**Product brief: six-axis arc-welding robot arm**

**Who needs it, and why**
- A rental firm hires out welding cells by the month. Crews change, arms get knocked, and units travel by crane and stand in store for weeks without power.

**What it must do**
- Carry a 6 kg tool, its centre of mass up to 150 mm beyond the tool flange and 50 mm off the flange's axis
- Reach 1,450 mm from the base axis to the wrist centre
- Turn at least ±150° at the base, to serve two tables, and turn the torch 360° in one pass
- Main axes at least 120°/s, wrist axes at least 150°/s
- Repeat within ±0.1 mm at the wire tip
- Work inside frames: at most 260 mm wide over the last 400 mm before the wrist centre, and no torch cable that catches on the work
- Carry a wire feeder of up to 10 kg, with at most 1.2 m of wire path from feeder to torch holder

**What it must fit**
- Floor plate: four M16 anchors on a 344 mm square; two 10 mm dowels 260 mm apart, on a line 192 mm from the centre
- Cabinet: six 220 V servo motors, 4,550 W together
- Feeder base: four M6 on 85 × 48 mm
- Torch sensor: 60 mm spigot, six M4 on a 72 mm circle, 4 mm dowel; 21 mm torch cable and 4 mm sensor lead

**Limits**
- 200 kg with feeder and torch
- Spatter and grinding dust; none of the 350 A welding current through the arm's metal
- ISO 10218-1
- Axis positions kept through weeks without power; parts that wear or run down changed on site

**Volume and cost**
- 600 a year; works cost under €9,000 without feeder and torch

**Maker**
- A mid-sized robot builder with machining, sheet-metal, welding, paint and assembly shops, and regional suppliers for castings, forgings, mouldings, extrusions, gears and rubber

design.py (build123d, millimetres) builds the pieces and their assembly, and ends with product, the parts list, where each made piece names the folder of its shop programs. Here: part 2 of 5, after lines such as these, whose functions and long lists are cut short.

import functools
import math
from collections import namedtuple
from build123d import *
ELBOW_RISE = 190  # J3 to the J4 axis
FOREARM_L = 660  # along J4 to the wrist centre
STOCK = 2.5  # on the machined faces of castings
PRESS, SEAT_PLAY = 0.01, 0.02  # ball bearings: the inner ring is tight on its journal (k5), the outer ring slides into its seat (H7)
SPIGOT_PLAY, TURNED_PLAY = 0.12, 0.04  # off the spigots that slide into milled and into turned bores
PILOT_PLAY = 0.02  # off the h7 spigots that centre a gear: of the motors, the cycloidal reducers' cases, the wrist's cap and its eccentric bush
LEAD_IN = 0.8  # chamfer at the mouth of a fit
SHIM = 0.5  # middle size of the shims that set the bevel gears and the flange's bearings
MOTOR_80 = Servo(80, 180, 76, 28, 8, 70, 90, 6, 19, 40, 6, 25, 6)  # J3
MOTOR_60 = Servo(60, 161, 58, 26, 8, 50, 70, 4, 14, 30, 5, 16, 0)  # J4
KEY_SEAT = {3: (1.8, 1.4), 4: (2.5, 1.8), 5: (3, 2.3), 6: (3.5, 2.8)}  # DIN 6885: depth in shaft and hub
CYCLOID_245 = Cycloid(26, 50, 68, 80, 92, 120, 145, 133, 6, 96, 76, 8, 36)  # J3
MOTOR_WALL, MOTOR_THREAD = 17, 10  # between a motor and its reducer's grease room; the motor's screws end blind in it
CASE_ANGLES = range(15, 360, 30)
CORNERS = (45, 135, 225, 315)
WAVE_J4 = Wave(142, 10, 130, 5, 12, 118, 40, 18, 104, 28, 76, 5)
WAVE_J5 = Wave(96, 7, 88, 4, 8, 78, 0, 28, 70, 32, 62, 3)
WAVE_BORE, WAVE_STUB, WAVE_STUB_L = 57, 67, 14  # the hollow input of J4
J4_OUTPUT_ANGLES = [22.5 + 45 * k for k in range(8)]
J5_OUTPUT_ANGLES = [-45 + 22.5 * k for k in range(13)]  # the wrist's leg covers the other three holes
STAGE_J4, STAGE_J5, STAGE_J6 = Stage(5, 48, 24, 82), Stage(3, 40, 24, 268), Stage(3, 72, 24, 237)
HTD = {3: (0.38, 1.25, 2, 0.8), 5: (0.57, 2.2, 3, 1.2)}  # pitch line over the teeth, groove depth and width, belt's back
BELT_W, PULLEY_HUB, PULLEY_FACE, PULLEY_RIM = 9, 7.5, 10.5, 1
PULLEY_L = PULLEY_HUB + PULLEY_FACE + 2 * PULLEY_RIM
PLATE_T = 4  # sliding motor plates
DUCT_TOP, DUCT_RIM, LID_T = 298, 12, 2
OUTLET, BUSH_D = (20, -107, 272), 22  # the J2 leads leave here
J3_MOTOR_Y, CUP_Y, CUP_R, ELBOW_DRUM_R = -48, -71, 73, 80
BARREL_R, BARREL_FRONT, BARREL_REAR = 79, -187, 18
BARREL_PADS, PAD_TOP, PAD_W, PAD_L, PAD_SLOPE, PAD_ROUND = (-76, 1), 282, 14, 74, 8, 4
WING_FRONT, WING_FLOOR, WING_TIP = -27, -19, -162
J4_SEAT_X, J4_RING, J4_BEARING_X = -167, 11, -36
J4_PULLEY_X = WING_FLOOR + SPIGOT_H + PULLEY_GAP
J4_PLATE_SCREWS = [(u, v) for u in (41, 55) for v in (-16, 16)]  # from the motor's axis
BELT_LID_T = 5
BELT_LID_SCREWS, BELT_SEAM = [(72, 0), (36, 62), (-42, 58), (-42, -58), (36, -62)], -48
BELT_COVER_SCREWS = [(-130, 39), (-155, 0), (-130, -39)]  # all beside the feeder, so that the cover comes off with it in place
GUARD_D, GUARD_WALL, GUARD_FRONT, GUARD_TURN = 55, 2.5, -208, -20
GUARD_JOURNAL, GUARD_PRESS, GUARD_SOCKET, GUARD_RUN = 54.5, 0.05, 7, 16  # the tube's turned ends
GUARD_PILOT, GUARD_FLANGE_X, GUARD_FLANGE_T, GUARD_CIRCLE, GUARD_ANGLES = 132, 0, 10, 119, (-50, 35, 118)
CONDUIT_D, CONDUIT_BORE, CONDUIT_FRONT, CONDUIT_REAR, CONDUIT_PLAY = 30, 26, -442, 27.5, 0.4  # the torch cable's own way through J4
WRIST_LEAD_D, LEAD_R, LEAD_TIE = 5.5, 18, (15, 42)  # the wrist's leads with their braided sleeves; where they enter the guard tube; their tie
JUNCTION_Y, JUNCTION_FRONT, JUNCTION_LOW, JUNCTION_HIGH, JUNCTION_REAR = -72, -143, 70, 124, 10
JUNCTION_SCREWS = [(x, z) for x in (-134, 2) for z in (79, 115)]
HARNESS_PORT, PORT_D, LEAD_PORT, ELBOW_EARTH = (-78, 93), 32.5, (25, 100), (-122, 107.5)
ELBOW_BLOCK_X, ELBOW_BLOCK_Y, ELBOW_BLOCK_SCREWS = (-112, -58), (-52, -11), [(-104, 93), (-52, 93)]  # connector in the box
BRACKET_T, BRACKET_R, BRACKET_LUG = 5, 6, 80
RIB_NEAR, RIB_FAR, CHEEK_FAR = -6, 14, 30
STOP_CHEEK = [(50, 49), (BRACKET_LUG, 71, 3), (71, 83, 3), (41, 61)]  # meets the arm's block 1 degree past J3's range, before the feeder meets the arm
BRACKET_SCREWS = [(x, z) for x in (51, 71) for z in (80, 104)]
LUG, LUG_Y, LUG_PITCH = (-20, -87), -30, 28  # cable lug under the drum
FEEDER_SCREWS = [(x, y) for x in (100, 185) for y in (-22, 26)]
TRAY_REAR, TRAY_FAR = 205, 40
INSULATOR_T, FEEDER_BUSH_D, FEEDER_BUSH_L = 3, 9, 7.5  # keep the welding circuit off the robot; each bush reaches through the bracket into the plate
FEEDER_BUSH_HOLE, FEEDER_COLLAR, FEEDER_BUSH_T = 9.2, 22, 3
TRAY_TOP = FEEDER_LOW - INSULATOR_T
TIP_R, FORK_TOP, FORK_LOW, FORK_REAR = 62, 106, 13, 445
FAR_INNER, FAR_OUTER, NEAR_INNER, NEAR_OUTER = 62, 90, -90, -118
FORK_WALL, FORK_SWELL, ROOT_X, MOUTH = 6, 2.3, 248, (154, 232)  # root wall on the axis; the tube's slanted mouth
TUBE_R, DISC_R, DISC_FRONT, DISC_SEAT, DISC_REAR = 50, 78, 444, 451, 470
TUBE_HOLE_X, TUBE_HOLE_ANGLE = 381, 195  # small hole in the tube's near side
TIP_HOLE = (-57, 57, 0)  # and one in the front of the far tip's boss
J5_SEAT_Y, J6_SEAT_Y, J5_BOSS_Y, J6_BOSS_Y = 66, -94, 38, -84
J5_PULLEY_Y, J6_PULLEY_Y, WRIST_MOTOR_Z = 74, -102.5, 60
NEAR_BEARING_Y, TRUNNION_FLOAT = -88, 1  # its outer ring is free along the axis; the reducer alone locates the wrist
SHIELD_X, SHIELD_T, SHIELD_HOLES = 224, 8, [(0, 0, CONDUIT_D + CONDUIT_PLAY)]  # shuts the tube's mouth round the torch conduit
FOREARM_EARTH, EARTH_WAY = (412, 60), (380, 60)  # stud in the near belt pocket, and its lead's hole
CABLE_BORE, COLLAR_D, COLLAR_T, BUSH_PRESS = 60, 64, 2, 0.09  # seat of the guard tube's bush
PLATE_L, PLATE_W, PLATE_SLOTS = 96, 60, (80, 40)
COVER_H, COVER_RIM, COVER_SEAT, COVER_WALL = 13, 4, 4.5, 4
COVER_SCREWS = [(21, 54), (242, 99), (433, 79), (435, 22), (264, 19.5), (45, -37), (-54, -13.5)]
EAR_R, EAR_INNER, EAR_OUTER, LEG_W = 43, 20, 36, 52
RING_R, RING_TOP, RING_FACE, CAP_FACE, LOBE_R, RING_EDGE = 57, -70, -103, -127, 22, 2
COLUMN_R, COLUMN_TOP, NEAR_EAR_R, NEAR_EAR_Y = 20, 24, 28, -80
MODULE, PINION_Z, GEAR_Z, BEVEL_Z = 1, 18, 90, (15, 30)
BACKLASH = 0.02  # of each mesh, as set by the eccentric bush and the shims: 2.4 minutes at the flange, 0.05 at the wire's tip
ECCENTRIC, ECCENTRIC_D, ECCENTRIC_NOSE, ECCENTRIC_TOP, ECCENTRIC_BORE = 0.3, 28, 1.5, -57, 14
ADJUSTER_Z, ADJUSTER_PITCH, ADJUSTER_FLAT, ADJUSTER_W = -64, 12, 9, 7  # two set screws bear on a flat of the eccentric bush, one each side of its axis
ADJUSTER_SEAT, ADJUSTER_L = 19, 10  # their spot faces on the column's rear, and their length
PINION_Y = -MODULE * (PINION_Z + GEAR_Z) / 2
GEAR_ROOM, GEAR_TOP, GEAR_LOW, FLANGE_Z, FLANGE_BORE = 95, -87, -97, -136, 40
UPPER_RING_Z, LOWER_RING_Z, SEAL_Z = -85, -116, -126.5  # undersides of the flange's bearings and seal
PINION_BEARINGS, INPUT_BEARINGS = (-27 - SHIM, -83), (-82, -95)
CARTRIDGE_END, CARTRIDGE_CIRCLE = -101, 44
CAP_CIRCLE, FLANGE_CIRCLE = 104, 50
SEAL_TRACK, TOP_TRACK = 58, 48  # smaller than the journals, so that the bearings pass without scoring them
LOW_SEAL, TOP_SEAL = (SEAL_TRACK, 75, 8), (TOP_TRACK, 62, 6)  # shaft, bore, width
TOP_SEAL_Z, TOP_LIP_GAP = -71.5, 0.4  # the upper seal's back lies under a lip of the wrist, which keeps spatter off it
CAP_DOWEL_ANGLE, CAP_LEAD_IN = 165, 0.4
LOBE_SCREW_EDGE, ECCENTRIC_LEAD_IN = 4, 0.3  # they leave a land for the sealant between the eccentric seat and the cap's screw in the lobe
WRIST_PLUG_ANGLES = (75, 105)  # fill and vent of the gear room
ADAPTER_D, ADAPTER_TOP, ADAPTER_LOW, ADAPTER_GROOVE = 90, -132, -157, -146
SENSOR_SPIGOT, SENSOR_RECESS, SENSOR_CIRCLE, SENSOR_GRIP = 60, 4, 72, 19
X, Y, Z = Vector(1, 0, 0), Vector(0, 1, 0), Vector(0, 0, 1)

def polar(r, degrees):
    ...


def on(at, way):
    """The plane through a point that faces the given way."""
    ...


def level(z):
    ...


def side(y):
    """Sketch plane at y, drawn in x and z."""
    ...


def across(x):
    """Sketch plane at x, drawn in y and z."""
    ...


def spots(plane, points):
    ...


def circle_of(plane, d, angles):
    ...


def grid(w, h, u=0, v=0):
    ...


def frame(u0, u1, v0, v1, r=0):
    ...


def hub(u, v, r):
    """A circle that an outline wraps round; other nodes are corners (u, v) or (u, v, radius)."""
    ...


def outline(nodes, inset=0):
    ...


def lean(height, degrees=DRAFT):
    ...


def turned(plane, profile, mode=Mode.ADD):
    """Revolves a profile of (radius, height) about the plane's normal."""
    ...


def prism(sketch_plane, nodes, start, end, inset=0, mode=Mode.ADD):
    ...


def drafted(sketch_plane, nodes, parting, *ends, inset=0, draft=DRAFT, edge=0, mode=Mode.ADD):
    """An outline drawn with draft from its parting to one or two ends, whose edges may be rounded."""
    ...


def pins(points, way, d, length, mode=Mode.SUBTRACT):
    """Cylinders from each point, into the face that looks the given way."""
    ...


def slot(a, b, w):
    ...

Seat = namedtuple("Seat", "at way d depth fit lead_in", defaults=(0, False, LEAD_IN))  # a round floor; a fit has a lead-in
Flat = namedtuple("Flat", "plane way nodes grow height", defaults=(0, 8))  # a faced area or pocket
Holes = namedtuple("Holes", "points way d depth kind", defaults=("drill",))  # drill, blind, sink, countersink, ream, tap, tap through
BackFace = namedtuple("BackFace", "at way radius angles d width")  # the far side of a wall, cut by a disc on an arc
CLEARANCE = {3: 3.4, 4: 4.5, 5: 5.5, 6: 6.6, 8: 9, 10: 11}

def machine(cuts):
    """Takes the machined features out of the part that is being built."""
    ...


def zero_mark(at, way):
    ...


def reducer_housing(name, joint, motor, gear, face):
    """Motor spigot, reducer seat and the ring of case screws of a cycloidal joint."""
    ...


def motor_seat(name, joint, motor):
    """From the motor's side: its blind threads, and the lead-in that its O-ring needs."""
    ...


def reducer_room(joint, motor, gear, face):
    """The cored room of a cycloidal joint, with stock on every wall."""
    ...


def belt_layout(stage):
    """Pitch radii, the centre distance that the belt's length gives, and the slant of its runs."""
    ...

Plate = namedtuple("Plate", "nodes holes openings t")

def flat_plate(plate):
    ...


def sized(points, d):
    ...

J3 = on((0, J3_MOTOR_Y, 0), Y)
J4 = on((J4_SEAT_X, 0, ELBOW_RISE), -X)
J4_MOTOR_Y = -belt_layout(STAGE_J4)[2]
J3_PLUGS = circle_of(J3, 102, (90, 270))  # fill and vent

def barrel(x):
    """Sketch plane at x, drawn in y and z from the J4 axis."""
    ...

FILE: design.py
WING = [(0, 55), (-150, 43), (WING_TIP, 34)]  # y and half height
BELT_ROOM = [(0, -48), (0, 48), (-147, 36, 6), (-155, 30, 6), (-155, -30, 6), (-147, -36, 6)]
BELT_LID_OUTLINE = [hub(0, 0, BARREL_R - 1), (BELT_SEAM, 62), (BELT_SEAM, -62), (-38, -69), (38, -69)]
BELT_COVER_OUTLINE = [(BELT_SEAM - 0.5, 61), (-61, 50), (-150, 42, 6), (WING_TIP + 1, 33, 6), (WING_TIP + 1, -33, 6), (-150, -42, 6), (-61, -50), (BELT_SEAM - 0.5, -61)]
GUARD_SCREWS = [polar(GUARD_CIRCLE / 2, a) for a in GUARD_ANGLES]
PAD_SCREWS = [(x, y) for x in BARREL_PADS for y in (-28, 28)]
ELBOW_CUTS = {
    **reducer_housing("J3", J3, MOTOR_80, CYCLOID_245, CYCLOID_245.end),
    "connector screw seats": Holes(spots(side(RIB_FAR), ELBOW_BLOCK_SCREWS), Y, 10, 2, "sink"),
    "connector screws": Holes(spots(side(RIB_FAR - 2), ELBOW_BLOCK_SCREWS), Y, CLEARANCE[4], 4),
    "earth screw": Holes(spots(side(RIB_FAR), [ELBOW_EARTH]), Y, 5, 6, "tap through"),
    "J3 motor face": Seat(J3.origin, -Y, 124),
    **motor_seat("J3", J3, MOTOR_80),
    "J3 plugs": Holes(J3_PLUGS, -Y, 10, MOTOR_WALL + STOCK, "tap through"),
    "junction face": Flat(side(JUNCTION_Y), -Y, frame(JUNCTION_FRONT - 8, BRACKET_LUG + 8, JUNCTION_LOW - 9, JUNCTION_HIGH + 3)),
    "junction screws": Holes(spots(side(JUNCTION_Y), JUNCTION_SCREWS), -Y, 4, 9, "tap"),
    "bracket screws": Holes(spots(side(JUNCTION_Y), BRACKET_SCREWS), -Y, 6, 14, "tap"),
    "lug eye": Holes(spots(side(LUG_Y), [LUG]), -Y, 9, -LUG_Y),
    "barrel face": Seat(Vector(BARREL_FRONT, 0, ELBOW_RISE), -X, 2 * BARREL_R + 4),
    "J4 flange seat": Seat(Vector(BARREL_FRONT, 0, ELBOW_RISE), -X, WAVE_J4.flange + 1, J4_SEAT_X - BARREL_FRONT),
    "J4 reducer bore": Seat(J4.origin, -X, WAVE_J4.body, J4_RING + 1, True),
    "J4 case screws": Holes(circle_of(J4, WAVE_J4.circle, CASE_ANGLES), -X, WAVE_J4.screw, J4_RING, "tap through"),
    "belt lid face": Flat(barrel(BARREL_REAR), X, frame(WING_TIP - 8, BARREL_R + 8, -70, BARREL_R + 8)),
    "belt lid screws": Holes(spots(barrel(BARREL_REAR), BELT_LID_SCREWS + BELT_COVER_SCREWS), X, 4, 9.5, "tap"),
    "guard flange seat": Seat(barrel(BARREL_REAR).origin, X, GUARD_PILOT, BARREL_REAR - GUARD_FLANGE_X, True),
    "guard flange screws": Holes(spots(barrel(GUARD_FLANGE_X), GUARD_SCREWS), X, 4, 11.5, "tap"),
    "belt room floor": Seat(barrel(WING_FLOOR).origin, X, 106),
    "motor plate seat": Flat(barrel(WING_FLOOR), X, frame(J4_MOTOR_Y - 34, -40, -33, 33, 8), 0, 4),
    "motor plate screws": Holes(spots(barrel(WING_FLOOR), [(J4_MOTOR_Y + u, v) for u, v in J4_PLATE_SCREWS]), X, 4, 8.5, "tap"),
    "J4 bearing bore": Seat(barrel(WING_FLOOR).origin, X, 100 + SEAT_PLAY, WING_FLOOR - J4_BEARING_X + 5, True),
    "pad faces": Flat(level(PAD_TOP), Z, frame(BARREL_PADS[0] - 14, BARREL_PADS[1] + 14, -46, 46)),
    "pad screws": Holes(spots(level(PAD_TOP), PAD_SCREWS), Z, 6, 9, "tap"),
}
ELBOW_HOLES = {
    "J3 zero mark": zero_mark((ELBOW_DRUM_R - 0.5, 24, 0), X),
    "J4 zero mark": zero_mark((BARREL_FRONT + 7, BARREL_R, ELBOW_RISE), Y),
    "lug screws": Holes(spots(side(LUG_Y), [(LUG[0] + s * LUG_PITCH / 2, LUG[1]) for s in (-1, 1)]), -Y, 4, 8, "tap"),
}


@functools.cache
def elbow_skin():
    front, rear, face = BARREL_FRONT - STOCK, BARREL_REAR + STOCK, J3_MOTOR_Y + CYCLOID_245.end + STOCK
    with BuildPart() as skin:
        turned(barrel(0), [(0, front), (BARREL_R, front), (BARREL_R, WING_FRONT - 6), (BARREL_R + 0.5, WING_FRONT - 5), (BARREL_R + 0.5, rear), (0, rear)])
        turned(on((0, 0, 0), Y), [(0, CUP_Y), (CUP_R, CUP_Y, 2), (ELBOW_DRUM_R, 0), (ELBOW_DRUM_R - 1, face), (0, face)])
        loft([side(y) * outline([(x, ELBOW_RISE - h, 4), (rear, ELBOW_RISE - h), (rear, ELBOW_RISE + h), (x, ELBOW_RISE + h, 4)])
              for (y, h), x in zip(WING, (WING_FRONT - 4, WING_FRONT, WING_FRONT + 5))], ruled=True)
        for x in BARREL_PADS:
            low, top = ELBOW_RISE + 50, PAD_TOP + STOCK + 1
            foot = PAD_L / 2 + lean(top - low, PAD_SLOPE)
            with BuildPart() as pad:  # its ends slope and are rounded
                drafted(side, frame(x - PAD_W / 2 - 1, x + PAD_W / 2 + 1, low, top), 0, -foot - 1, foot + 1)
                prism(across, [(-foot, low), (foot, low), (PAD_L / 2, top + 1), (-PAD_L / 2, top + 1)], x - PAD_W, x + PAD_W, mode=Mode.INTERSECT)
                fillet([e for e in pad.edges() if abs((e % 0.5).Z) > 0.9 and abs(e.center().Y) > 1], PAD_ROUND)
        drafted(side, frame(JUNCTION_FRONT - 2, JUNCTION_REAR + 4, JUNCTION_LOW - 2, JUNCTION_HIGH + 2, 7), 0, JUNCTION_Y - STOCK, RIB_FAR)
        drafted(side, [(0, 60), (50, 60, 7), (BRACKET_LUG + 2, 72, 7), (BRACKET_LUG + 2, 117, 7), (0, 117)], 0, JUNCTION_Y - STOCK, 3)  # carries the feeder
        drafted(side, [(-70, -4), (0, 0), (BRACKET_LUG - 1, 76, 6), (BRACKET_LUG - 1, 115, 6), (0, 115), (0, 140), (BARREL_FRONT + 2, 140), (BARREL_FRONT + 2, 110, 6), (-135, 44, 20)], 0, RIB_NEAR, RIB_FAR - 1)  # its front edge is J3's lower stop
        drafted(side, STOP_CHEEK, 0, RIB_NEAR + 1, CHEEK_FAR)
        drafted(side, [(-70, 10), (0, 10), (0, 80), (-84, 80)], 0, -62)
        drafted(side, frame(LUG[0] - 22, LUG[0] + 22, LUG[1] - 13, -50, 7), 0, LUG_Y)
        turned(J3, [(0, -30), (CUP_R - 6, -30), (CUP_R - 8, -STOCK, 2), (0, -STOCK)], Mode.SUBTRACT)  # the motor's cup
    return skin.part


@functools.cache
def elbow_rooms():
    """The J3 drum; the barrel with the belt room and the junction box; the feeder's lug."""
    with BuildPart() as drum:
        reducer_room(J3, MOTOR_80, CYCLOID_245, CYCLOID_245.end)
    with BuildPart() as box:
        prism(side, frame(JUNCTION_FRONT + 6, JUNCTION_REAR, JUNCTION_LOW + 6, JUNCTION_HIGH - 6, 5), JUNCTION_Y + 16, RIB_FAR - 6)
        prism(side, frame(JUNCTION_FRONT + 15, JUNCTION_REAR - 14, JUNCTION_LOW + 6, JUNCTION_HIGH - 6, 5), JUNCTION_Y - 12, JUNCTION_Y + 18)
        prism(side, frame(-10, LEAD_PORT[0] + 13, 84, 113, 5), JUNCTION_Y + 16, -8)
        pins([Vector(0, 40, 0)], Y, 2 * ELBOW_DRUM_R, 76)
        pins([barrel(BARREL_REAR).origin], X, 2 * BARREL_R - 3, 200)
    with BuildPart() as room:
        flange, body, cored, floor = WAVE_J4.flange / 2 - STOCK, WAVE_J4.body / 2 - STOCK, BARREL_R - 8, WING_FLOOR + STOCK
        turned(barrel(0), [(0, BARREL_FRONT - 12), (flange, BARREL_FRONT - 12), (flange, J4_SEAT_X - STOCK, 2), (body, J4_SEAT_X - STOCK, 2), (body, J4_SEAT_X + J4_RING), (cored, J4_SEAT_X + J4_RING, 3),
                           (cored, WING_FLOOR - 12, 4), (57, WING_FLOOR - 12, 3), (56, J4_BEARING_X - 5, 1), (52, J4_BEARING_X - 5), (50 - STOCK, J4_BEARING_X + 2), (50 - STOCK, floor, 2),
                           (GUARD_PILOT / 2 - STOCK, floor, 3), (GUARD_PILOT / 2 - STOCK, BARREL_REAR + 12), (0, BARREL_REAR + 12)])
        prism(barrel, BELT_ROOM, floor, BARREL_REAR + 12)
        pins(spots(barrel(BARREL_REAR + 12), BELT_COVER_SCREWS), X, 11, BARREL_REAR + 12 - floor)
        pins(spots(barrel(GUARD_FLANGE_X + STOCK), GUARD_SCREWS), X, 12, GUARD_FLANGE_X + STOCK - floor)
        prism(barrel, frame(J4_MOTOR_Y - 32.5, J4_MOTOR_Y + 32.5, -32, 32, 5), WING_FRONT - 12, floor + 1)
        add(box.part)
        prism(level, frame(-12, BARREL_REAR - 4, -38, -6, 5), 100, 142)  # leads of J5 and J6
        prism(level, frame(-42, -14, CUP_Y + 6, CUP_Y + 20, 5), 45, 90)  # leads of J3
        pins(spots(side(RIB_FAR + 10), [HARNESS_PORT]), Y, PORT_D, 22, Mode.ADD)
        pins(spots(side(JUNCTION_Y - 12), [LEAD_PORT]), -Y, BUSH_D, 32, Mode.ADD)
    with BuildPart() as lug:
        prism(across, frame(JUNCTION_Y + 22, -3, 78, 109, 6), 44, BRACKET_LUG + 12)
    return drum.part, room.part, lug.part


def make_elbow():
    with BuildPart() as elbow:
        add(elbow_skin())
        for room in elbow_rooms():
            add(room, mode=Mode.SUBTRACT)
        machine(ELBOW_CUTS | ELBOW_HOLES)
    return elbow.part


JUNCTION_LID = Plate(frame(JUNCTION_FRONT, JUNCTION_REAR, JUNCTION_LOW, JUNCTION_HIGH, 5), sized(JUNCTION_SCREWS, CLEARANCE[4]), [], LID_T)
BELT_LID = Plate(BELT_LID_OUTLINE, [*sized(BELT_LID_SCREWS, CLEARANCE[4]), (0, 0, CONDUIT_D + CONDUIT_PLAY)], [], BELT_LID_T)
BELT_COVER = Plate(BELT_COVER_OUTLINE, sized(BELT_COVER_SCREWS, CLEARANCE[4]), [], BELT_LID_T)


def make_junction_lid():
    return flat_plate(JUNCTION_LID)


def make_belt_lid():
    return flat_plate(BELT_LID)


def make_belt_cover():  # slides out sideways, and lays the belt and its four tensioning screws bare
    return flat_plate(BELT_COVER)


def sliding_plate(u0, u1, screws):
    """A motor's plate, with slots to tighten the belt by."""
    return Plate(frame(u0, u1, -PLATE_W / 2, PLATE_W / 2, 7), [(0, 0, MOTOR_60.spigot + 0.2)], [slot((u - 2, v), (u + 2, v), CLEARANCE[4]) for u, v in screws], PLATE_T)


J4_PLATE = sliding_plate(-PLATE_W / 2, 63, J4_PLATE_SCREWS)
WRIST_PLATE = sliding_plate(-PLATE_L / 2, PLATE_L / 2, grid(*PLATE_SLOTS))
MOTOR_PLATE_CUTS = {"motor screws": Holes(circle_of(level(PLATE_T), MOTOR_60.circle, CORNERS), Z, MOTOR_60.screw, PLATE_T, "tap through")}


def make_j4_motor_plate():
    with BuildPart() as plate:
        add(flat_plate(J4_PLATE))
        machine(MOTOR_PLATE_CUTS)
    return plate.part


def make_wrist_motor_plate():
    with BuildPart() as plate:
        add(flat_plate(WRIST_PLATE))
        machine(MOTOR_PLATE_CUTS)
    return plate.part


# The guard tube and its flange, along the elbow's x
GUARD_REAR, GUARD_BORE = GUARD_FLANGE_X + GUARD_SOCKET, GUARD_D - 2 * GUARD_WALL
GUARD_ENDS = [[(d / 2 - 0.5, end), (d / 2, end + way * 0.5), (d / 2, end + way * length), (GUARD_D / 2, end + way * (length + 0.5))]
              for d, end, way, length in ((GUARD_JOURNAL, GUARD_FRONT, 1, GUARD_RUN), (GUARD_JOURNAL + GUARD_PRESS, GUARD_REAR, -1, GUARD_SOCKET + 1))]


def make_guard_tube():  # lines the fast shaft from end to end and keeps the cables off it
    r = GUARD_BORE / 2
    with BuildPart() as tube:
        turned(Plane.XY, [*GUARD_ENDS[0], *GUARD_ENDS[1][::-1], (r + LEAD_IN, GUARD_REAR), (r, GUARD_REAR - LEAD_IN), (r, GUARD_FRONT + LEAD_IN), (r + LEAD_IN, GUARD_FRONT)])
    return tube.part


CONDUIT_CLIPS = [(x, 1.6, 28.6) for x in (BARREL_REAR - 1.6, BARREL_REAR + BELT_LID_T)]  # DIN 471 30, one each side of the belt lid
CONDUIT_EDGE = 0.5


def make_torch_conduit():
    """Leads torch cable and sensor lead from the feeder through the spatter shield, so that they never touch the wrist's leads, at work or when they are changed."""
    with BuildPart() as conduit:
        turned(Plane.XY, frame(CONDUIT_BORE / 2, CONDUIT_D / 2, CONDUIT_FRONT, CONDUIT_REAR))
        chamfer(conduit.edges().filter_by(GeomType.CIRCLE).group_by(SortBy.RADIUS)[0], LEAD_IN)
        chamfer(conduit.edges().filter_by(GeomType.CIRCLE).group_by(SortBy.RADIUS)[-1], CONDUIT_EDGE)
        for groove in CONDUIT_CLIPS:
            clip_groove(*groove)
    return conduit.part


def lead_side(lateral, depth):
    """A point on the side from which the wrist's leads come to the J4 axis."""
    return tuple(Vector(lateral, -depth).rotate(Axis.Z, GUARD_TURN))[:2]


GUARD_BACK = GUARD_FLANGE_X + GUARD_FLANGE_T
GUARD_FLANGE = [hub(0, 0, (GUARD_PILOT - SPIGOT_PLAY) / 2), (-46, 47.6, 6), (-46, -36.5, 6), (*lead_side(43.5, 50), 6)]  # clear of the tensioning screws and of the leads' way
LEAD_TIE_HOLES, LEAD_TIE_SINK = [lead_side(s * LEAD_TIE[0], LEAD_TIE[1]) for s in (-1, 1)], 1.5  # the tie lies sunk on the belt's side
GUARD_FLANGE_CUTS = {
    "socket": Seat(Vector(0, 0, GUARD_FLANGE_X), -Z, GUARD_JOURNAL, GUARD_SOCKET, True),
    "screw holes": Holes(spots(level(GUARD_FLANGE_X), GUARD_SCREWS), -Z, CLEARANCE[4], GUARD_FLANGE_T),
    "tie holes": Holes(spots(level(GUARD_FLANGE_X), LEAD_TIE_HOLES), -Z, 3, GUARD_FLANGE_T),
    "tie groove": Flat(level(GUARD_FLANGE_X + LEAD_TIE_SINK), -Z, slot(*LEAD_TIE_HOLES, 5)),
    "mouth": Seat(Vector(0, 0, GUARD_BACK), Z, GUARD_BORE + 2, GUARD_FLANGE_T - GUARD_SOCKET + 1),
    "relief for the leads' bend": Seat(Vector(0, 0, GUARD_BACK), Z, GUARD_BORE + 10, 2, True),
}


def make_guard_flange():  # centres the tube in the elbow, covers the pulley's end and takes the leads' tie
    with BuildPart() as flange:
        prism(level, GUARD_FLANGE, GUARD_FLANGE_X, GUARD_BACK)
        machine(GUARD_FLANGE_CUTS)
    return flange.part


def tip_radius(pitch, teeth):
    """Outside radius of an HTD pulley."""
    return teeth * pitch / math.tau - HTD[pitch][0]


def belt_grooves(pitch, teeth, start, end):
    _, depth, width, _ = HTD[pitch]
    with BuildSketch(level(start), mode=Mode.PRIVATE) as grooves:
        with PolarLocations(tip_radius(pitch, teeth) - depth + width / 2 + 1, teeth):
            SlotCenterToCenter(2, width)
    extrude(grooves.sketch, amount=end - start, mode=Mode.SUBTRACT)


def keyway_in_shaft(d, key, length, middle):
    """DIN 6885, on the +x side of a shaft along z."""
    return Flat(across(d / 2 - KEY_SEAT[key][0]), X, slot((0, middle - (length - key) / 2), (0, middle + (length - key) / 2), key), 0, key)


# The J4 pulley shaft, along the elbow's x
SOCKET_START = J4_SEAT_X + WAVE_J4.back + 1
STUB_END = J4_SEAT_X + WAVE_J4.back + WAVE_STUB_L
J4_TEETH, J4_CLIP = (J4_PULLEY_X + 0.5, J4_PULLEY_X + PULLEY_RIM + PULLEY_FACE), (J4_BEARING_X + 10, 2.65, 76.5)  # DIN 471 80
J4_TIP, JOURNAL_80 = tip_radius(STAGE_J4.pitch, STAGE_J4.driven), (80 + PRESS) / 2
PULLEY_SHAFT_OUTSIDE = [(39, SOCKET_START), (40, SOCKET_START + 1), (40, STUB_END + 4), (32.5, STUB_END + 20), (32.5, J4_BEARING_X - 22), (43, J4_BEARING_X - 3), (43, J4_BEARING_X), (JOURNAL_80, J4_BEARING_X),
                        (JOURNAL_80, J4_CLIP[0] + 5), (J4_TIP, J4_CLIP[0] + 9), (J4_TIP, J4_TEETH[1] - 0.5), (J4_TIP - 0.5, J4_TEETH[1])]
PULLEY_SHAFT_INSIDE = [(WAVE_BORE / 2 + 1, J4_TEETH[1]), (WAVE_BORE / 2, J4_TEETH[1] - 1), (WAVE_BORE / 2, STUB_END), (WAVE_STUB / 2, STUB_END), (WAVE_STUB / 2, SOCKET_START + LEAD_IN), (WAVE_STUB / 2 + LEAD_IN, SOCKET_START)]
STUB_SCREWS = [on((*polar(40, a), SOCKET_START + 7), Vector(*polar(1, a))) for a in (0, 120, 240)]


def clip_groove(start, width, d):
    turned(Plane.XY, frame(d / 2, d / 2 + 4, start, start + width), Mode.SUBTRACT)


def make_j4_pulley_shaft():
    with BuildPart() as shaft:
        turned(Plane.XY, PULLEY_SHAFT_OUTSIDE + PULLEY_SHAFT_INSIDE)
        clip_groove(*J4_CLIP)
        belt_grooves(STAGE_J4.pitch, STAGE_J4.driven, *J4_TEETH)
        machine({k: Holes([p.origin], p.z_dir, 5, 40 - WAVE_STUB / 2, "tap through") for k, p in enumerate(STUB_SCREWS)})
    return shaft.part


BRACKET_FRONT, BRACKET_Y = 42, JUNCTION_Y - BRACKET_T
BRACKET_CHEEK = [(BRACKET_FRONT, JUNCTION_LOW, 4), (BRACKET_LUG + 4, JUNCTION_LOW, 6), (112, 102, 20), (TRAY_REAR, 102, 4)]  # its lower edge

def make_feeder_bracket():
    inner = TRAY_TOP - BRACKET_T
    with BuildPart() as bracket:
        prism(across, [(BRACKET_Y, JUNCTION_LOW), (JUNCTION_Y, JUNCTION_LOW), (JUNCTION_Y, inner, BRACKET_R), (TRAY_FAR, inner), (TRAY_FAR, TRAY_TOP), (BRACKET_Y, TRAY_TOP, BRACKET_R + BRACKET_T)], 0, TRAY_REAR + 10)
        prism(side, [*BRACKET_CHEEK, (TRAY_REAR, TRAY_TOP + 1), (BRACKET_FRONT, TRAY_TOP + 1)], BRACKET_Y - 1, TRAY_FAR + 1, mode=Mode.INTERSECT)
        pins(spots(side(BRACKET_Y), BRACKET_SCREWS), -Y, CLEARANCE[6], BRACKET_T)
        pins(spots(level(TRAY_TOP), FEEDER_SCREWS), Z, FEEDER_BUSH_HOLE, BRACKET_T)
    return bracket.part


FEEDER_INSULATOR = Plate(frame(BRACKET_FRONT - 4, TRAY_REAR + 4, JUNCTION_Y, TRAY_FAR + 4, 5), sized(FEEDER_SCREWS, FEEDER_BUSH_HOLE), [], INSULATOR_T)


def make_feeder_insulator():
    return flat_plate(FEEDER_INSULATOR)


# ================================================================ forearm
FORK = [hub(0, 0, TIP_R), (58, -38, 40), (228, FORK_LOW, 200), (FORK_REAR, FORK_LOW, 16), (FORK_REAR, 82, 16), (384, FORK_TOP, 60), (236, FORK_TOP, 60), (45, 60, 60)]
J5_MOTOR_X, J6_MOTOR_X = (math.sqrt(belt_layout(stage)[2] ** 2 - WRIST_MOTOR_Z ** 2) for stage in (STAGE_J5, STAGE_J6))
J5 = on((0, J5_SEAT_Y, 0), -Y)
J5_CASE_ANGLES = range(0, 360, 45)
J4_ON_FOREARM = on((J4_SEAT_X + FOREARM_L, 0, 0), -X)
J4_FACE = J4_ON_FOREARM.offset(WAVE_J4.face)


def fork_gap(shift=0):
    """Between the beams, up to the slanted root wall."""
    return [(-80, -80), (ROOT_X + 40 + shift, -80), (ROOT_X - 60 + shift, 120), (-80, 120)]


def fork_side(name, way, rim, seat, motor_x):
    return {
        f"{name} rim": Flat(side(rim), way, FORK, 6),
        f"{name} cover screws": Holes(spots(side(rim), COVER_SCREWS), way, 4, 10, "tap"),
        f"{name} plate seat": Flat(side(seat), way, frame(motor_x - PLATE_L / 2 - 4, motor_x + PLATE_L / 2 + 4, WRIST_MOTOR_Z - 31.5, WRIST_MOTOR_Z + 31.5, 8), 0, 4),
        f"{name} plate screws": Holes(spots(side(seat), grid(*PLATE_SLOTS, motor_x, WRIST_MOTOR_Z)), way, 4, 10, "tap through"),
    }


FOREARM_CUTS = {
    **fork_side("far", Y, FAR_OUTER, J5_SEAT_Y, J5_MOTOR_X),
    "J5 flange seat": Seat(J5.origin, Y, WAVE_J5.flange + 2),
    "J5 reducer bore": Seat(J5.origin, Y, WAVE_J5.body, J5_SEAT_Y - J5_BOSS_Y + 1, True),
    "J5 case screws": Holes(circle_of(J5, WAVE_J5.circle, J5_CASE_ANGLES), Y, WAVE_J5.screw, 10.5, "tap"),
    **fork_side("near", -Y, NEAR_OUTER, J6_SEAT_Y, J6_MOTOR_X),
    "earth screw": Holes(spots(side(J6_SEAT_Y - STOCK), [FOREARM_EARTH]), -Y, 5, 10 + STOCK, "tap through"),
    "earth lead": Holes(spots(side(J6_SEAT_Y - STOCK), [EARTH_WAY]), -Y, 10, 10 + STOCK),
    "bearing boss face": Seat(Vector(0, NEAR_BEARING_Y - 10, 0), -Y, 96),
    "bearing seat": Seat(Vector(0, NEAR_BEARING_Y - 10, 0), -Y, 78 + SEAT_PLAY, 10 + TRUNNION_FLOAT, True),
    "bearing shoulder": Seat(Vector(0, NEAR_BEARING_Y + TRUNNION_FLOAT, 0), -Y, 73, J6_BOSS_Y - NEAR_BEARING_Y),
    "disc face": Seat(Vector(DISC_REAR, 0, 0), X, 2 * DISC_R + 4),
    "J4 recess": Seat(Vector(DISC_REAR, 0, 0), X, WAVE_J4.output, DISC_REAR - J4_FACE.origin.X, True),
    "collar seat": Seat(J4_FACE.origin, X, COLLAR_D, COLLAR_T),
    "cable bore": Seat(J4_FACE.origin - COLLAR_T * X, X, CABLE_BORE, J4_FACE.origin.X - COLLAR_T - DISC_SEAT + STOCK + 1, True),
    "J4 screw holes": Holes(circle_of(J4_FACE, WAVE_J4.output_circle, J4_OUTPUT_ANGLES), X, CLEARANCE[5], J4_FACE.origin.X - DISC_SEAT + STOCK),
    "J4 dowel": Holes(circle_of(J4_FACE, WAVE_J4.output_circle, [0]), X, 5, 6.5, "ream"),
    "J4 screw seat": BackFace(Vector(DISC_SEAT, 0, 0), X, 18.5, None, 50, 4),
}
FOREARM_HOLES = {"J4 zero mark": zero_mark((DISC_REAR - 7, DISC_R, 0), Y), "J5 zero mark": zero_mark((0, J5_BOSS_Y + 5, 48.5), Z),
                 "tip hole": Holes([Vector(TIP_HOLE)], -X, 4, 3, "blind"),
                 "tube hole": Holes([Vector(TUBE_HOLE_X, *polar(TUBE_R, TUBE_HOLE_ANGLE))], Vector(0, *polar(1, TUBE_HOLE_ANGLE)), 5, 2, "blind")}


@functools.cache
def forearm_skin():
    with BuildPart() as skin:
        loft([side(y) * outline(FORK, -swell) for y, swell in ((NEAR_OUTER - STOCK, 0), (0, FORK_SWELL), (FAR_OUTER + STOCK, 0))], ruled=True)
        with BuildPart(mode=Mode.SUBTRACT) as gap:
            prism(side, fork_gap(), NEAR_INNER, FAR_INNER)
            fillet([e for e in gap.edges() if e.center().X > 200 and abs((e % 0.5).Y) < 0.1], 8)
        with BuildPart():  # the cable's tube and the J4 flange
            turned(on((0, 0, 0), X), [(0, 140), (TUBE_R, 140), (TUBE_R, DISC_FRONT - 5, 8), (DISC_R, DISC_FRONT, 4), (DISC_R, DISC_REAR + STOCK), (0, DISC_REAR + STOCK)])
            prism(side, [(100, -60), (MOUTH[0], -60), (MOUTH[1], 60), (100, 60)], -60, 60, mode=Mode.SUBTRACT)
        turned(on((0, 0, 0), Y), [(0, J5_BOSS_Y), (48, J5_BOSS_Y, 2), (49, J5_BOSS_Y + 9, 2), (56, J5_BOSS_Y + 13, 3), (58, FAR_INNER + 1), (0, FAR_INNER + 1)])
        drafted(side, [(10, 40, 3), (44, 30, 3), (52, 40, 3), (40, 53, 3), (14, 59, 3)], FAR_INNER + 1, J5_BOSS_Y + 8, draft=4)  # pad on the far tip
        turned(on((0, 0, 0), Y), [(0, NEAR_INNER - 1), (49, NEAR_INNER - 1), (46, J6_BOSS_Y, 2), (0, J6_BOSS_Y)])
    return skin.part


@functools.cache
def forearm_room():
    """The motors' room with the cable's tube, and a belt pocket in each beam."""
    with BuildPart() as room:
        prism(side, FORK, J6_SEAT_Y + 10, J5_SEAT_Y - 10, inset=FORK_WALL - 1)
        prism(side, fork_gap(FORK_WALL + 1), NEAR_OUTER, FAR_OUTER, mode=Mode.SUBTRACT)
        bore, face = TUBE_R - 5, J4_FACE.origin.X + STOCK
        beads = [(bore, SHIELD_X - 5), (bore - 2, SHIELD_X - 3), (bore - 2, SHIELD_X), (bore, SHIELD_X), (bore, SHIELD_X + SHIELD_T), (bore - 2, SHIELD_X + SHIELD_T), (bore - 2, SHIELD_X + SHIELD_T + 3), (bore, SHIELD_X + SHIELD_T + 5)]
        turned(on((0, 0, 0), X), [(0, 130), (bore, 130), *beads, (bore, DISC_SEAT - STOCK, 1.5), (30 - STOCK, DISC_SEAT - STOCK), (30 - STOCK, face, 2), (WAVE_J4.output / 2 - STOCK, face, 2), (WAVE_J4.output / 2 - STOCK, DISC_REAR + 12), (0, DISC_REAR + 12)])
        for way, rim, seat, motor_x in ((1, FAR_OUTER, J5_SEAT_Y, J5_MOTOR_X), (-1, NEAR_OUTER, J6_SEAT_Y, J6_MOTOR_X)):
            floor, top = seat + way * STOCK, rim + way * 12
            with BuildPart():
                prism(side, FORK, floor, top, inset=FORK_WALL)
                pins(spots(side(top), COVER_SCREWS), way * Y, 11, abs(top - floor))
            prism(side, frame(motor_x - 33, motor_x + 33, WRIST_MOTOR_Z - 31.5, WRIST_MOTOR_Z + 31.5, 4), seat - way * 12, floor + way)
            prism(side, frame(motor_x - 24, motor_x + 24, FORK_LOW + FORK_WALL + 0.5, WRIST_MOTOR_Z, 4), seat - way * 12, floor + way)  # the motor's leads pass here
        pins([Vector(0, NEAR_INNER, 0)], Y, 92, NEAR_INNER - NEAR_BEARING_Y + 10 + STOCK)  # bearing boss
        pins([Vector(0, FAR_OUTER, 0)], Y, WAVE_J5.body - 2 * STOCK, FAR_OUTER - J5_BOSS_Y + 8, Mode.ADD)
        pins([Vector(0, NEAR_OUTER, 0)], -Y, 73 - 2 * STOCK, J6_BOSS_Y - NEAR_OUTER + 8, Mode.ADD)
    return room.part


def make_forearm():
    with BuildPart() as forearm:
        add(forearm_skin())
        add(forearm_room(), mode=Mode.SUBTRACT)
        machine(FOREARM_CUTS | FOREARM_HOLES)
    return forearm.part


def disc(d):
    return frame(-d / 2, d / 2, -d / 2, d / 2, d / 2)


SHIELD_D = 2 * (TUBE_R - 5)


def make_spatter_shield():  # sprung in between two beads; keeps spatter from motors and belts, and carries the torch conduit's front end
    return flat_plate(Plate(disc(SHIELD_D), SHIELD_HOLES, [], SHIELD_T))


# The guard tube's bush, along the forearm's x
BUSH_REAR, BUSH_LIP = J4_FACE.origin.X, GUARD_FRONT + FOREARM_L - 1
BUSH_FRONT, BUSH_R, TIE_X, TIE_ANGLES = BUSH_LIP - 12, (CABLE_BORE + BUSH_PRESS) / 2, BUSH_LIP - 7, (-137, -45)
GUARD_BUSH_OUTSIDE = [(GUARD_D / 2 - 0.5, BUSH_FRONT), (GUARD_D / 2, BUSH_FRONT + 0.5), (GUARD_D / 2, BUSH_LIP - 4.5), (BUSH_R, BUSH_LIP - 2), (BUSH_R, BUSH_REAR - COLLAR_T),
                      (COLLAR_D / 2 - 0.2, BUSH_REAR - COLLAR_T), (COLLAR_D / 2 - 0.2, BUSH_REAR)]
GUARD_BUSH_INSIDE = [(GUARD_JOURNAL / 2 + 1.5, BUSH_REAR), (GUARD_JOURNAL / 2 + 0.35, BUSH_REAR - 2), (GUARD_JOURNAL / 2 + 0.35, BUSH_LIP), (GUARD_D / 2 - GUARD_WALL, BUSH_LIP),
                     (GUARD_D / 2 - GUARD_WALL, BUSH_FRONT + 1), (GUARD_D / 2 - GUARD_WALL + 1, BUSH_FRONT)]
TIE_HOLES = {angle: Holes(circle_of(level(TIE_X), GUARD_D, [angle]), Vector(*polar(1, angle)), 3, GUARD_WALL) for angle in TIE_ANGLES}


def make_guard_bush():  # carries the tube's free end, keeps its edge off the cables and takes the pull of the wrist's leads
    with BuildPart() as bush:
        turned(Plane.XY, GUARD_BUSH_OUTSIDE + GUARD_BUSH_INSIDE)
        machine(TIE_HOLES)
    return bush.part


@functools.cache
def cover_skin(way):
    """A belt cover, standing from its rim toward +y or -y."""
    with BuildPart() as cover:
        loft([side(way * h) * outline(FORK, inset) for h, inset in ((COVER_RIM, 1.5), (COVER_H, 5.7))], ruled=True)
        fillet(cover.edges().group_by(Axis.Y)[-1 if way > 0 else 0], 8)
        drafted(side, FORK, -way * STOCK, way * COVER_RIM, draft=2)
    return cover.part


@functools.cache
def cover_room(way):
    with BuildPart() as room:
        loft([side(way * h) * outline(FORK, inset) for h, inset in ((-STOCK - 1, FORK_WALL - 1), (COVER_H - COVER_WALL, FORK_WALL + 5))], ruled=True)
        fillet(room.edges().group_by(Axis.Y)[-1 if way > 0 else 0], 3)
        with Locations(*[on(p, way * Y) for p in spots(side(-way * (STOCK + 2)), COVER_SCREWS)]):
            Cone(8.5, 10, COVER_H + 2, align=(Align.CENTER, Align.CENTER, Align.MIN), mode=Mode.SUBTRACT)
    return room.part


def cover_cuts(way):
    return {
        "rim": Flat(side(0), -way * Y, FORK, 6),
        "scallops": Holes(spots(side(way * COVER_H), COVER_SCREWS), way * Y, 12, COVER_H - COVER_SEAT, "sink"),
        "screw holes": Holes(spots(side(way * COVER_SEAT), COVER_SCREWS), way * Y, CLEARANCE[4], COVER_SEAT),
    }


def make_far_cover():
    with BuildPart() as cover:
        add(cover_skin(1))
        add(cover_room(1), mode=Mode.SUBTRACT)
        machine(cover_cuts(1))
    return cover.part


def make_near_cover():
    with BuildPart() as cover:
        add(make_far_cover())
        mirror(about=Plane.XZ, mode=Mode.REPLACE)
    return cover.part


# ================================================================ wrist
RING = [hub(0, 0, RING_R), (-LOBE_R - 1, PINION_Y + 0.5, 9), hub(0, PINION_Y, LOBE_R), (LOBE_R + 1, PINION_Y + 0.5, 9)]
CAP_DOWEL = polar(CAP_CIRCLE / 2, CAP_DOWEL_ANGLE)
ADJUSTERS = [(PINION_Y + s * ADJUSTER_PITCH / 2, ADJUSTER_Z) for s in (-1, 1)]
CAP_SCREWS = [*(polar(CAP_CIRCLE / 2, a) for a in range(-60, 241, 30)), (0, PINION_Y - LOBE_R + LOBE_SCREW_EDGE)]
J5_FACE = J5.offset(WAVE_J5.face)
EAR_SCREWS = [polar(WAVE_J5.output_circle / 2, a) for a in J5_OUTPUT_ANGLES]
CARTRIDGE_SCREWS = [polar(CARTRIDGE_CIRCLE / 2, a) for a in CORNERS]


def column(z):
    return Vector(0, PINION_Y, z)


WRIST_CUTS = {
    "ring face": Flat(level(RING_FACE), -Z, RING, 6),
    "gear room": Seat(Vector(0, 0, RING_FACE), -Z, GEAR_ROOM, UPPER_RING_Z - RING_FACE, True),
    "upper ring seat": Seat(Vector(0, 0, UPPER_RING_Z), -Z, 65 + SEAT_PLAY, 7, True),
    "upper seal seat": Seat(Vector(0, 0, UPPER_RING_Z + 7), -Z, TOP_SEAL[1], TOP_SEAL_Z - UPPER_RING_Z - 7, True),
    "spatter lip": Seat(Vector(0, 0, TOP_SEAL_Z), -Z, TOP_TRACK + 2 * TOP_LIP_GAP, RING_TOP + 3 - TOP_SEAL_Z),
    "shaft way": Holes([column(RING_FACE)], -Z, 19, COLUMN_TOP + STOCK + 2 - RING_FACE),
    "eccentric seat": Seat(column(RING_FACE) + ECCENTRIC * X, -Z, ECCENTRIC_D, ECCENTRIC_TOP - RING_FACE, True, ECCENTRIC_LEAD_IN),
    "cap screws": Holes(spots(level(RING_FACE), CAP_SCREWS), -Z, 4, 12.5, "tap"),
    "cap dowel": Holes(spots(level(RING_FACE), [CAP_DOWEL]), -Z, 4, 6.5, "ream"),
    "adjuster seats": Holes(spots(across(LOBE_R), ADJUSTERS), X, 6, LOBE_R - ADJUSTER_SEAT, "sink"),
    "adjuster screws": Holes(spots(across(ADJUSTER_SEAT), ADJUSTERS), X, 4, ADJUSTER_SEAT - ADJUSTER_FLAT, "tap through"),
    "column top": Seat(column(COLUMN_TOP), Z, 2 * COLUMN_R + 4),
    "bevel room": Seat(column(COLUMN_TOP), Z, 32, COLUMN_TOP - PINION_BEARINGS[0] - 6, True),
    "upper pinion seat": Seat(column(PINION_BEARINGS[0] + 6), Z, 22 + SEAT_PLAY, 6, True),
    "near ear face": Seat(Vector(0, NEAR_EAR_Y + SHIM, 0), -Y, 2 * NEAR_EAR_R + 4),
    "cartridge bore": Seat(Vector(0, NEAR_EAR_Y + SHIM, 0), -Y, 26, 20, True),
    "cartridge screws": Holes(spots(side(NEAR_EAR_Y + SHIM), CARTRIDGE_SCREWS), -Y, 4, 10, "tap"),
    "far ear face": Seat(Vector(0, EAR_OUTER, 0), Y, 2 * EAR_R + 18),
    "J5 recess": Seat(Vector(0, EAR_OUTER, 0), Y, WAVE_J5.output, EAR_OUTER - J5_FACE.origin.Y, True),
    "J5 screw holes": Holes(spots(side(J5_FACE.origin.Y), EAR_SCREWS), Y, CLEARANCE[3], J5_FACE.origin.Y - EAR_INNER + 4),
    "J5 dowel": Holes(spots(side(J5_FACE.origin.Y), [(0, -WAVE_J5.output_circle / 2)]), Y, 4, 6.5, "ream"),
    "J5 screw seat": BackFace(Vector(0, EAR_INNER, 0), Y, 55.5, (145, 395), 63, 5),
}
WRIST_PLUGS = [on((*polar(RING_R, a), (GEAR_TOP + GEAR_LOW) / 2), Vector(*polar(1, a))) for a in WRIST_PLUG_ANGLES]
WRIST_HOLES = {"J5 zero mark": zero_mark((-EAR_R, EAR_OUTER - 8, 0), -X),
               **{f"grease port {k}": Holes([p.origin], p.z_dir, 5, RING_R - GEAR_ROOM / 2, "tap through") for k, p in enumerate(WRIST_PLUGS)}}
J6_ZERO = Vector(*polar(1, 45))


@functools.cache
def wrist_skin():
    low, inner, outer, near = RING_FACE - STOCK, EAR_INNER - STOCK, EAR_OUTER + STOCK, NEAR_EAR_Y - STOCK
    with BuildPart() as skin:
        prism(level, RING, low - 3, RING_TOP + 3)
        drafted(across, frame(-90, 70, low, RING_TOP), 0, -RING_R - 1, RING_R + 1, inset=-lean(RING_R + 1), mode=Mode.INTERSECT)
        fillet([e for e in skin.edges() if min((e @ 0).Z, (e @ 1).Z) > RING_TOP - 1 and e.geom_type != GeomType.LINE], RING_EDGE)
        with BuildPart():  # the far ear on its leg
            prism(side, frame(-LEG_W / 2, LEG_W / 2, RING_TOP - 4, 0), inner - 3, 50)
            pins([Vector(0, outer + 3, 0)], Y, 2 * EAR_R, outer - inner + 6, Mode.ADD)
            leg = [(33, RING_TOP - 5), (47, RING_TOP - 5), (47, RING_TOP), (outer, -52), (outer, EAR_R + 5), (inner, EAR_R + 5), (inner, -44), (33, RING_TOP)]
            drafted(across, leg, 0, -EAR_R - 1, EAR_R + 1, inset=-lean(EAR_R + 1), mode=Mode.INTERSECT)
        turned(on(column(0), Z), [(0, RING_TOP - 2), (LOBE_R - 0.5, RING_TOP - 2), (COLUMN_R, RING_TOP + 30), (COLUMN_R, COLUMN_TOP), (COLUMN_R - 2, COLUMN_TOP + STOCK), (0, COLUMN_TOP + STOCK + 1.5)])
        turned(on((0, 0, 0), Y), [(0, near - 2.5), (NEAR_EAR_R, near), (NEAR_EAR_R, NEAR_EAR_Y + 14, 3), (COLUMN_R - 4, PINION_Y - 2), (0, PINION_Y - 2)])
    return skin.part


@functools.cache
def wrist_room():
    with BuildPart() as room:
        gear, bore, lip = GEAR_ROOM / 2 - STOCK, TOP_SEAL[1] / 2 - STOCK, TOP_TRACK / 2 - STOCK
        turned(Plane.XY, [(0, RING_FACE - 14), (gear, RING_FACE - 14), (gear, UPPER_RING_Z - STOCK, 2), (bore, UPPER_RING_Z - STOCK, 2),
                          (bore, TOP_SEAL_Z - STOCK, 2), (lip, TOP_SEAL_Z - STOCK, 2), (lip, RING_TOP + 2.5), (0, RING_TOP + 2.5)])
    return room.part


def make_wrist_body():
    with BuildPart() as wrist:
        add(wrist_skin())
        add(wrist_room(), mode=Mode.SUBTRACT)
        machine(WRIST_CUTS | WRIST_HOLES)
    return wrist.part


CAP_TOP = GEAR_LOW - 1
CAP_CUTS = {
    "bearing seat": Seat(Vector(0, 0, CAP_TOP), Z, 78 + SEAT_PLAY, CAP_TOP - LOWER_RING_Z + SHIM, True),
    "shoulder": Seat(Vector(0, 0, LOWER_RING_Z - SHIM), Z, 72, LOWER_RING_Z - SHIM - SEAL_Z - 7),
    "screw holes": Holes(spots(level(RING_FACE), CAP_SCREWS), Z, CLEARANCE[4], RING_FACE - CAP_FACE),
    "dowel": Holes(spots(level(RING_FACE), [CAP_DOWEL]), Z, 4.02, 6.5, "ream"),
    "seal seat": Seat(Vector(0, 0, CAP_FACE), -Z, LOW_SEAL[1], SEAL_Z + LOW_SEAL[2] - CAP_FACE, True),
}
CAP_SPIGOT = GEAR_ROOM - PILOT_PLAY  # cut in one set-up with the bearing's seat, as the wrist's bore is with the upper seat
CAP_HOLES = {"J6 zero mark": zero_mark(RING_R * J6_ZERO + (CAP_FACE + 6) * Z, J6_ZERO)}


def make_wrist_cap():
    with BuildPart() as cap:
        prism(level, RING, CAP_FACE, RING_FACE)
        turned(Plane.XY, [(0, RING_FACE), (CAP_SPIGOT / 2, RING_FACE), (CAP_SPIGOT / 2, CAP_TOP - CAP_LEAD_IN), (CAP_SPIGOT / 2 - CAP_LEAD_IN, CAP_TOP), (0, CAP_TOP)])
        machine(CAP_CUTS | CAP_HOLES)
    return cap.part


def flank(teeth, module, backlash):
    """Half a tooth as (radius, angle from its middle), from the root to the tip: 20 degree involute."""
    pitch = teeth * module / 2
    base, inv = pitch * math.cos(math.radians(20)), lambda a: math.tan(a) - a
    root, tip = pitch - 1.25 * module, pitch + module
    half = (math.pi * module / 2 - backlash) / (2 * pitch) + inv(math.radians(20))
    low = max(root, base)
    return [(r, math.degrees(half - inv(math.acos(min(base / r, 1))))) for r in sorted({root, low, (low + tip) / 2, tip})]


def toothed(half, teeth, place):
    """The closed outline of a gear; place turns (radius, angle) into a point."""
    edges, step = [], 360 / teeth
    for k in range(teeth):
        up, down = [place(r, k * step - a) for r, a in half], [place(r, k * step + a) for r, a in half]
        for points in (up, down):
            edges += [Edge.make_three_point_arc(*points[-3:]), *(Edge.make_line(*points[:2]) for _ in points[3:])]
        edges += [Edge.make_line(up[-1], down[-1]), Edge.make_line(down[0], place(half[0][0], (k + 1) * step - half[0][1]))]
    return Wire(edges)


def spur_teeth(teeth):
    extrude(Face(toothed(flank(teeth, MODULE, BACKLASH / 2), teeth, lambda r, a: Vector(*polar(r, a), GEAR_LOW))), amount=GEAR_TOP - GEAR_LOW, dir=Z)


FLANGE_TOP = RING_TOP + 2
JOURNAL_60, JOURNAL_50 = (60 + PRESS) / 2, (50 + PRESS) / 2
FLANGE_NOSE = [(SEAL_TRACK / 2 - 0.7, FLANGE_Z), (SEAL_TRACK / 2, FLANGE_Z + 1.5), (SEAL_TRACK / 2, LOWER_RING_Z - 2.5), (JOURNAL_60, LOWER_RING_Z - 0.5), (JOURNAL_60, LOWER_RING_Z + 10)]
FLANGE_NECK = [(JOURNAL_50, UPPER_RING_Z), (JOURNAL_50, UPPER_RING_Z + 6.5), (TOP_TRACK / 2, UPPER_RING_Z + 7.5), (TOP_TRACK / 2, FLANGE_TOP - 2), (TOP_TRACK / 2 - 1, FLANGE_TOP)]
FLANGE_OUTSIDE = [*FLANGE_NOSE, (32.5, LOWER_RING_Z + 10), (32.5, GEAR_LOW, 1), (GEAR_Z * MODULE / 2 - 3, GEAR_LOW), (GEAR_Z * MODULE / 2 - 3, GEAR_TOP),
                  (27, GEAR_TOP, 1), (27, UPPER_RING_Z), *FLANGE_NECK]
FLANGE_INSIDE = [(FLANGE_BORE / 2 + 2, FLANGE_TOP), (FLANGE_BORE / 2, FLANGE_TOP - 2), (FLANGE_BORE / 2, FLANGE_Z + LEAD_IN), (FLANGE_BORE / 2 + LEAD_IN, FLANGE_Z)]
TOOL_SCREWS, TOOL_DOWEL = [polar(FLANGE_CIRCLE / 2, a) for a in range(0, 360, 60)], polar(FLANGE_CIRCLE / 2, 30)
FLANGE_CUTS = {
    "tool screws": Holes(spots(level(FLANGE_Z), TOOL_SCREWS), -Z, 4, 10, "tap"),
    "tool dowel": Holes(spots(level(FLANGE_Z), [TOOL_DOWEL]), -Z, 4, 6.5, "ream"),
}


def make_flange():  # its gear and journals
    with BuildPart() as flange:
        spur_teeth(GEAR_Z)
        pins([Vector(0, 0, GEAR_TOP)], Z, FLANGE_BORE + 4, GEAR_TOP - GEAR_LOW)
        turned(Plane.XY, FLANGE_OUTSIDE + FLANGE_INSIDE)
        machine(FLANGE_CUTS)
    return flange.part


BEVEL_BACK, BEVEL_L, BEVEL_HUB = (22, 21), 14, 24  # from the apex to the back of the small and the large bevel gear; the large one's bore length and hub
BEVEL_PIN = (2, 3)  # spring pin through the small gear's hub, and its place from the back; it shears at 8 N m
PINION_CLIP = (BEVEL_L - BEVEL_BACK[1], 1.1, 9.6)  # DIN 471 10
PINION_TOP = PINION_CLIP[0] + 2.6
JOURNALS = ((12 + PRESS, PINION_BEARINGS[1], PINION_BEARINGS[1] + 7), (10 + PRESS, PINION_BEARINGS[0], PINION_BEARINGS[0] + 6))  # diameter, from, to
PINION_SHAFT = [(7, GEAR_LOW), (7, JOURNALS[0][1]), *((JOURNALS[0][0] / 2, z) for z in JOURNALS[0][1:]), (5.8, JOURNALS[0][2] + 1), (5.8, JOURNALS[1][1]), *((JOURNALS[1][0] / 2, z) for z in JOURNALS[1][1:]),
                (4.99, JOURNALS[1][2] + 0.5), (4.99, PINION_TOP - 0.5), (4.5, PINION_TOP)]
PINION_CUTS = {"keyway": keyway_in_shaft(10, 3, 10, BEVEL_L / 2 - BEVEL_BACK[1])}


def make_pinion_shaft():
    with BuildPart() as shaft:
        spur_teeth(PINION_Z)
        turned(Plane.XY, [(0, GEAR_LOW), *PINION_SHAFT, (0, PINION_TOP)])
        clip_groove(*PINION_CLIP)
        machine(PINION_CUTS)
    return shaft.part


ECCENTRIC_LOW, ECCENTRIC_R = PINION_BEARINGS[1] - ECCENTRIC_NOSE, (ECCENTRIC_D - PILOT_PLAY) / 2
ECCENTRIC_OUTSIDE = [(ECCENTRIC_R, ECCENTRIC_LOW), (ECCENTRIC_R, ECCENTRIC_TOP - 0.4), (ECCENTRIC_R - 0.4, ECCENTRIC_TOP)]
ECCENTRIC_CUTS = {
    "bearing seat": Seat(Vector(-ECCENTRIC, 0, ECCENTRIC_LOW), -Z, 24 + SEAT_PLAY, ECCENTRIC_NOSE + 6, True),
    "relief": Seat(Vector(-ECCENTRIC, 0, PINION_BEARINGS[1] + 6), -Z, 21, 1.5),
    "flat": Flat(across(ADJUSTER_FLAT), X, slot((-ECCENTRIC_R, ADJUSTER_Z), (ECCENTRIC_R, ADJUSTER_Z), ADJUSTER_W)),
}


def make_eccentric_bush():
    """Sets the spur pair from outside, with the cap on: one screw is backed off and the other run in, and both tight lock it.
    A turn of them changes the backlash by 0.03; the bush's 15 degrees each way give 0.07."""
    with BuildPart() as bush:
        turned(Plane.XY, [(ECCENTRIC_BORE / 2, ECCENTRIC_LOW), *ECCENTRIC_OUTSIDE, (ECCENTRIC_BORE / 2, ECCENTRIC_TOP)])
        machine(ECCENTRIC_CUTS)
    return bush.part


# The cartridge and the J6 input shaft lie along the wrist's y
INPUT_NOSE, INPUT_SHOULDER, INPUT_END = PINION_Y - 11, PINION_Y - BEVEL_BACK[0], J6_PULLEY_Y - PULLEY_L
INPUT_CLIP = (CARTRIDGE_END - 1.1, 1.1, 9.6)  # DIN 471 10
INPUT_SHAFT = [(4.5, INPUT_END), (4.99, INPUT_END + 0.5), (4.99, INPUT_CLIP[0] + 0.2), ((10 + PRESS) / 2, CARTRIDGE_END - 0.2), ((10 + PRESS) / 2, INPUT_SHOULDER - 0.3),
               (4.7, INPUT_SHOULDER), (2.99, INPUT_SHOULDER), (2.99, INPUT_NOSE - 0.5), (2.5, INPUT_NOSE)]
INPUT_CUTS = {
    "keyway": keyway_in_shaft(10, 3, 16, J6_PULLEY_Y - PULLEY_L / 2),
    "cross hole": Holes([Vector(3, 0, INPUT_SHOULDER + BEVEL_PIN[1])], X, BEVEL_PIN[0], 6),
}


def make_input_shaft():
    with BuildPart() as shaft:
        turned(Plane.XY, [(0, INPUT_END), *INPUT_SHAFT, (0, INPUT_NOSE)])
        clip_groove(*INPUT_CLIP)
        machine(INPUT_CUTS)
    return shaft.part


CARTRIDGE_NOSE, CARTRIDGE_SPIGOT, CARTRIDGE_SINK = NEAR_EAR_Y + 5, 26 - TURNED_PLAY, 4.5
CARTRIDGE_OUTSIDE = [(32, CARTRIDGE_END), (32.5, CARTRIDGE_END + 0.5), (32.5, NEAR_BEARING_Y - 10), (JOURNAL_60, NEAR_BEARING_Y - 10), (JOURNAL_60, NEAR_EAR_Y - LEAD_IN), (30 - LEAD_IN, NEAR_EAR_Y),
                     (CARTRIDGE_SPIGOT / 2, NEAR_EAR_Y), (CARTRIDGE_SPIGOT / 2, CARTRIDGE_NOSE - 0.5), (CARTRIDGE_SPIGOT / 2 - 0.5, CARTRIDGE_NOSE)]
SEAT_22 = (22 + SEAT_PLAY) / 2
CARTRIDGE_INSIDE = [(11.5, CARTRIDGE_NOSE), (SEAT_22, CARTRIDGE_NOSE - 0.5), (SEAT_22, INPUT_BEARINGS[0]), (9.5, INPUT_BEARINGS[0]), (9.5, INPUT_BEARINGS[1]), (SEAT_22, INPUT_BEARINGS[1]), (SEAT_22, CARTRIDGE_END + 0.5), (11.5, CARTRIDGE_END)]
CARTRIDGE_CUTS = {
    "counterbores": Holes(spots(level(CARTRIDGE_END), CARTRIDGE_SCREWS), -Z, 8, CARTRIDGE_SINK, "sink"),
    "screw holes": Holes(spots(level(CARTRIDGE_END + CARTRIDGE_SINK), CARTRIDGE_SCREWS), -Z, CLEARANCE[4], NEAR_EAR_Y - CARTRIDGE_END - CARTRIDGE_SINK),
}


def make_cartridge():  # the wrist's near trunnion
    with BuildPart() as cartridge:
        turned(Plane.XY, CARTRIDGE_OUTSIDE + CARTRIDGE_INSIDE)
        machine(CARTRIDGE_CUTS)
    return cartridge.part


CARTRIDGE_SHIM = Plate(disc(2 * NEAR_EAR_R), [*sized(CARTRIDGE_SCREWS, CLEARANCE[4]), (0, 0, 26.2)], [], SHIM)


def make_cartridge_shim():  # sets the small bevel gear's depth in the mesh; kept in a range of thicknesses
    return flat_plate(CARTRIDGE_SHIM)


# The adapter is the insulating flange: the robot's screws and the sensor's lie on two circles, and end 5 mm or more from the other's metal.
ADAPTER_GRIP, ADAPTER_PILOT, SENSOR_SEAT = 6, SEAL_TRACK + 0.06, ADAPTER_LOW + SENSOR_RECESS
CLAMP_SEAT = FLANGE_Z - ADAPTER_GRIP
ADAPTER_OUTSIDE = [(ADAPTER_D / 2 - 1, ADAPTER_LOW), (ADAPTER_D / 2, ADAPTER_LOW + 1), (ADAPTER_D / 2, ADAPTER_TOP - 1), (ADAPTER_D / 2 - 1, ADAPTER_TOP)]
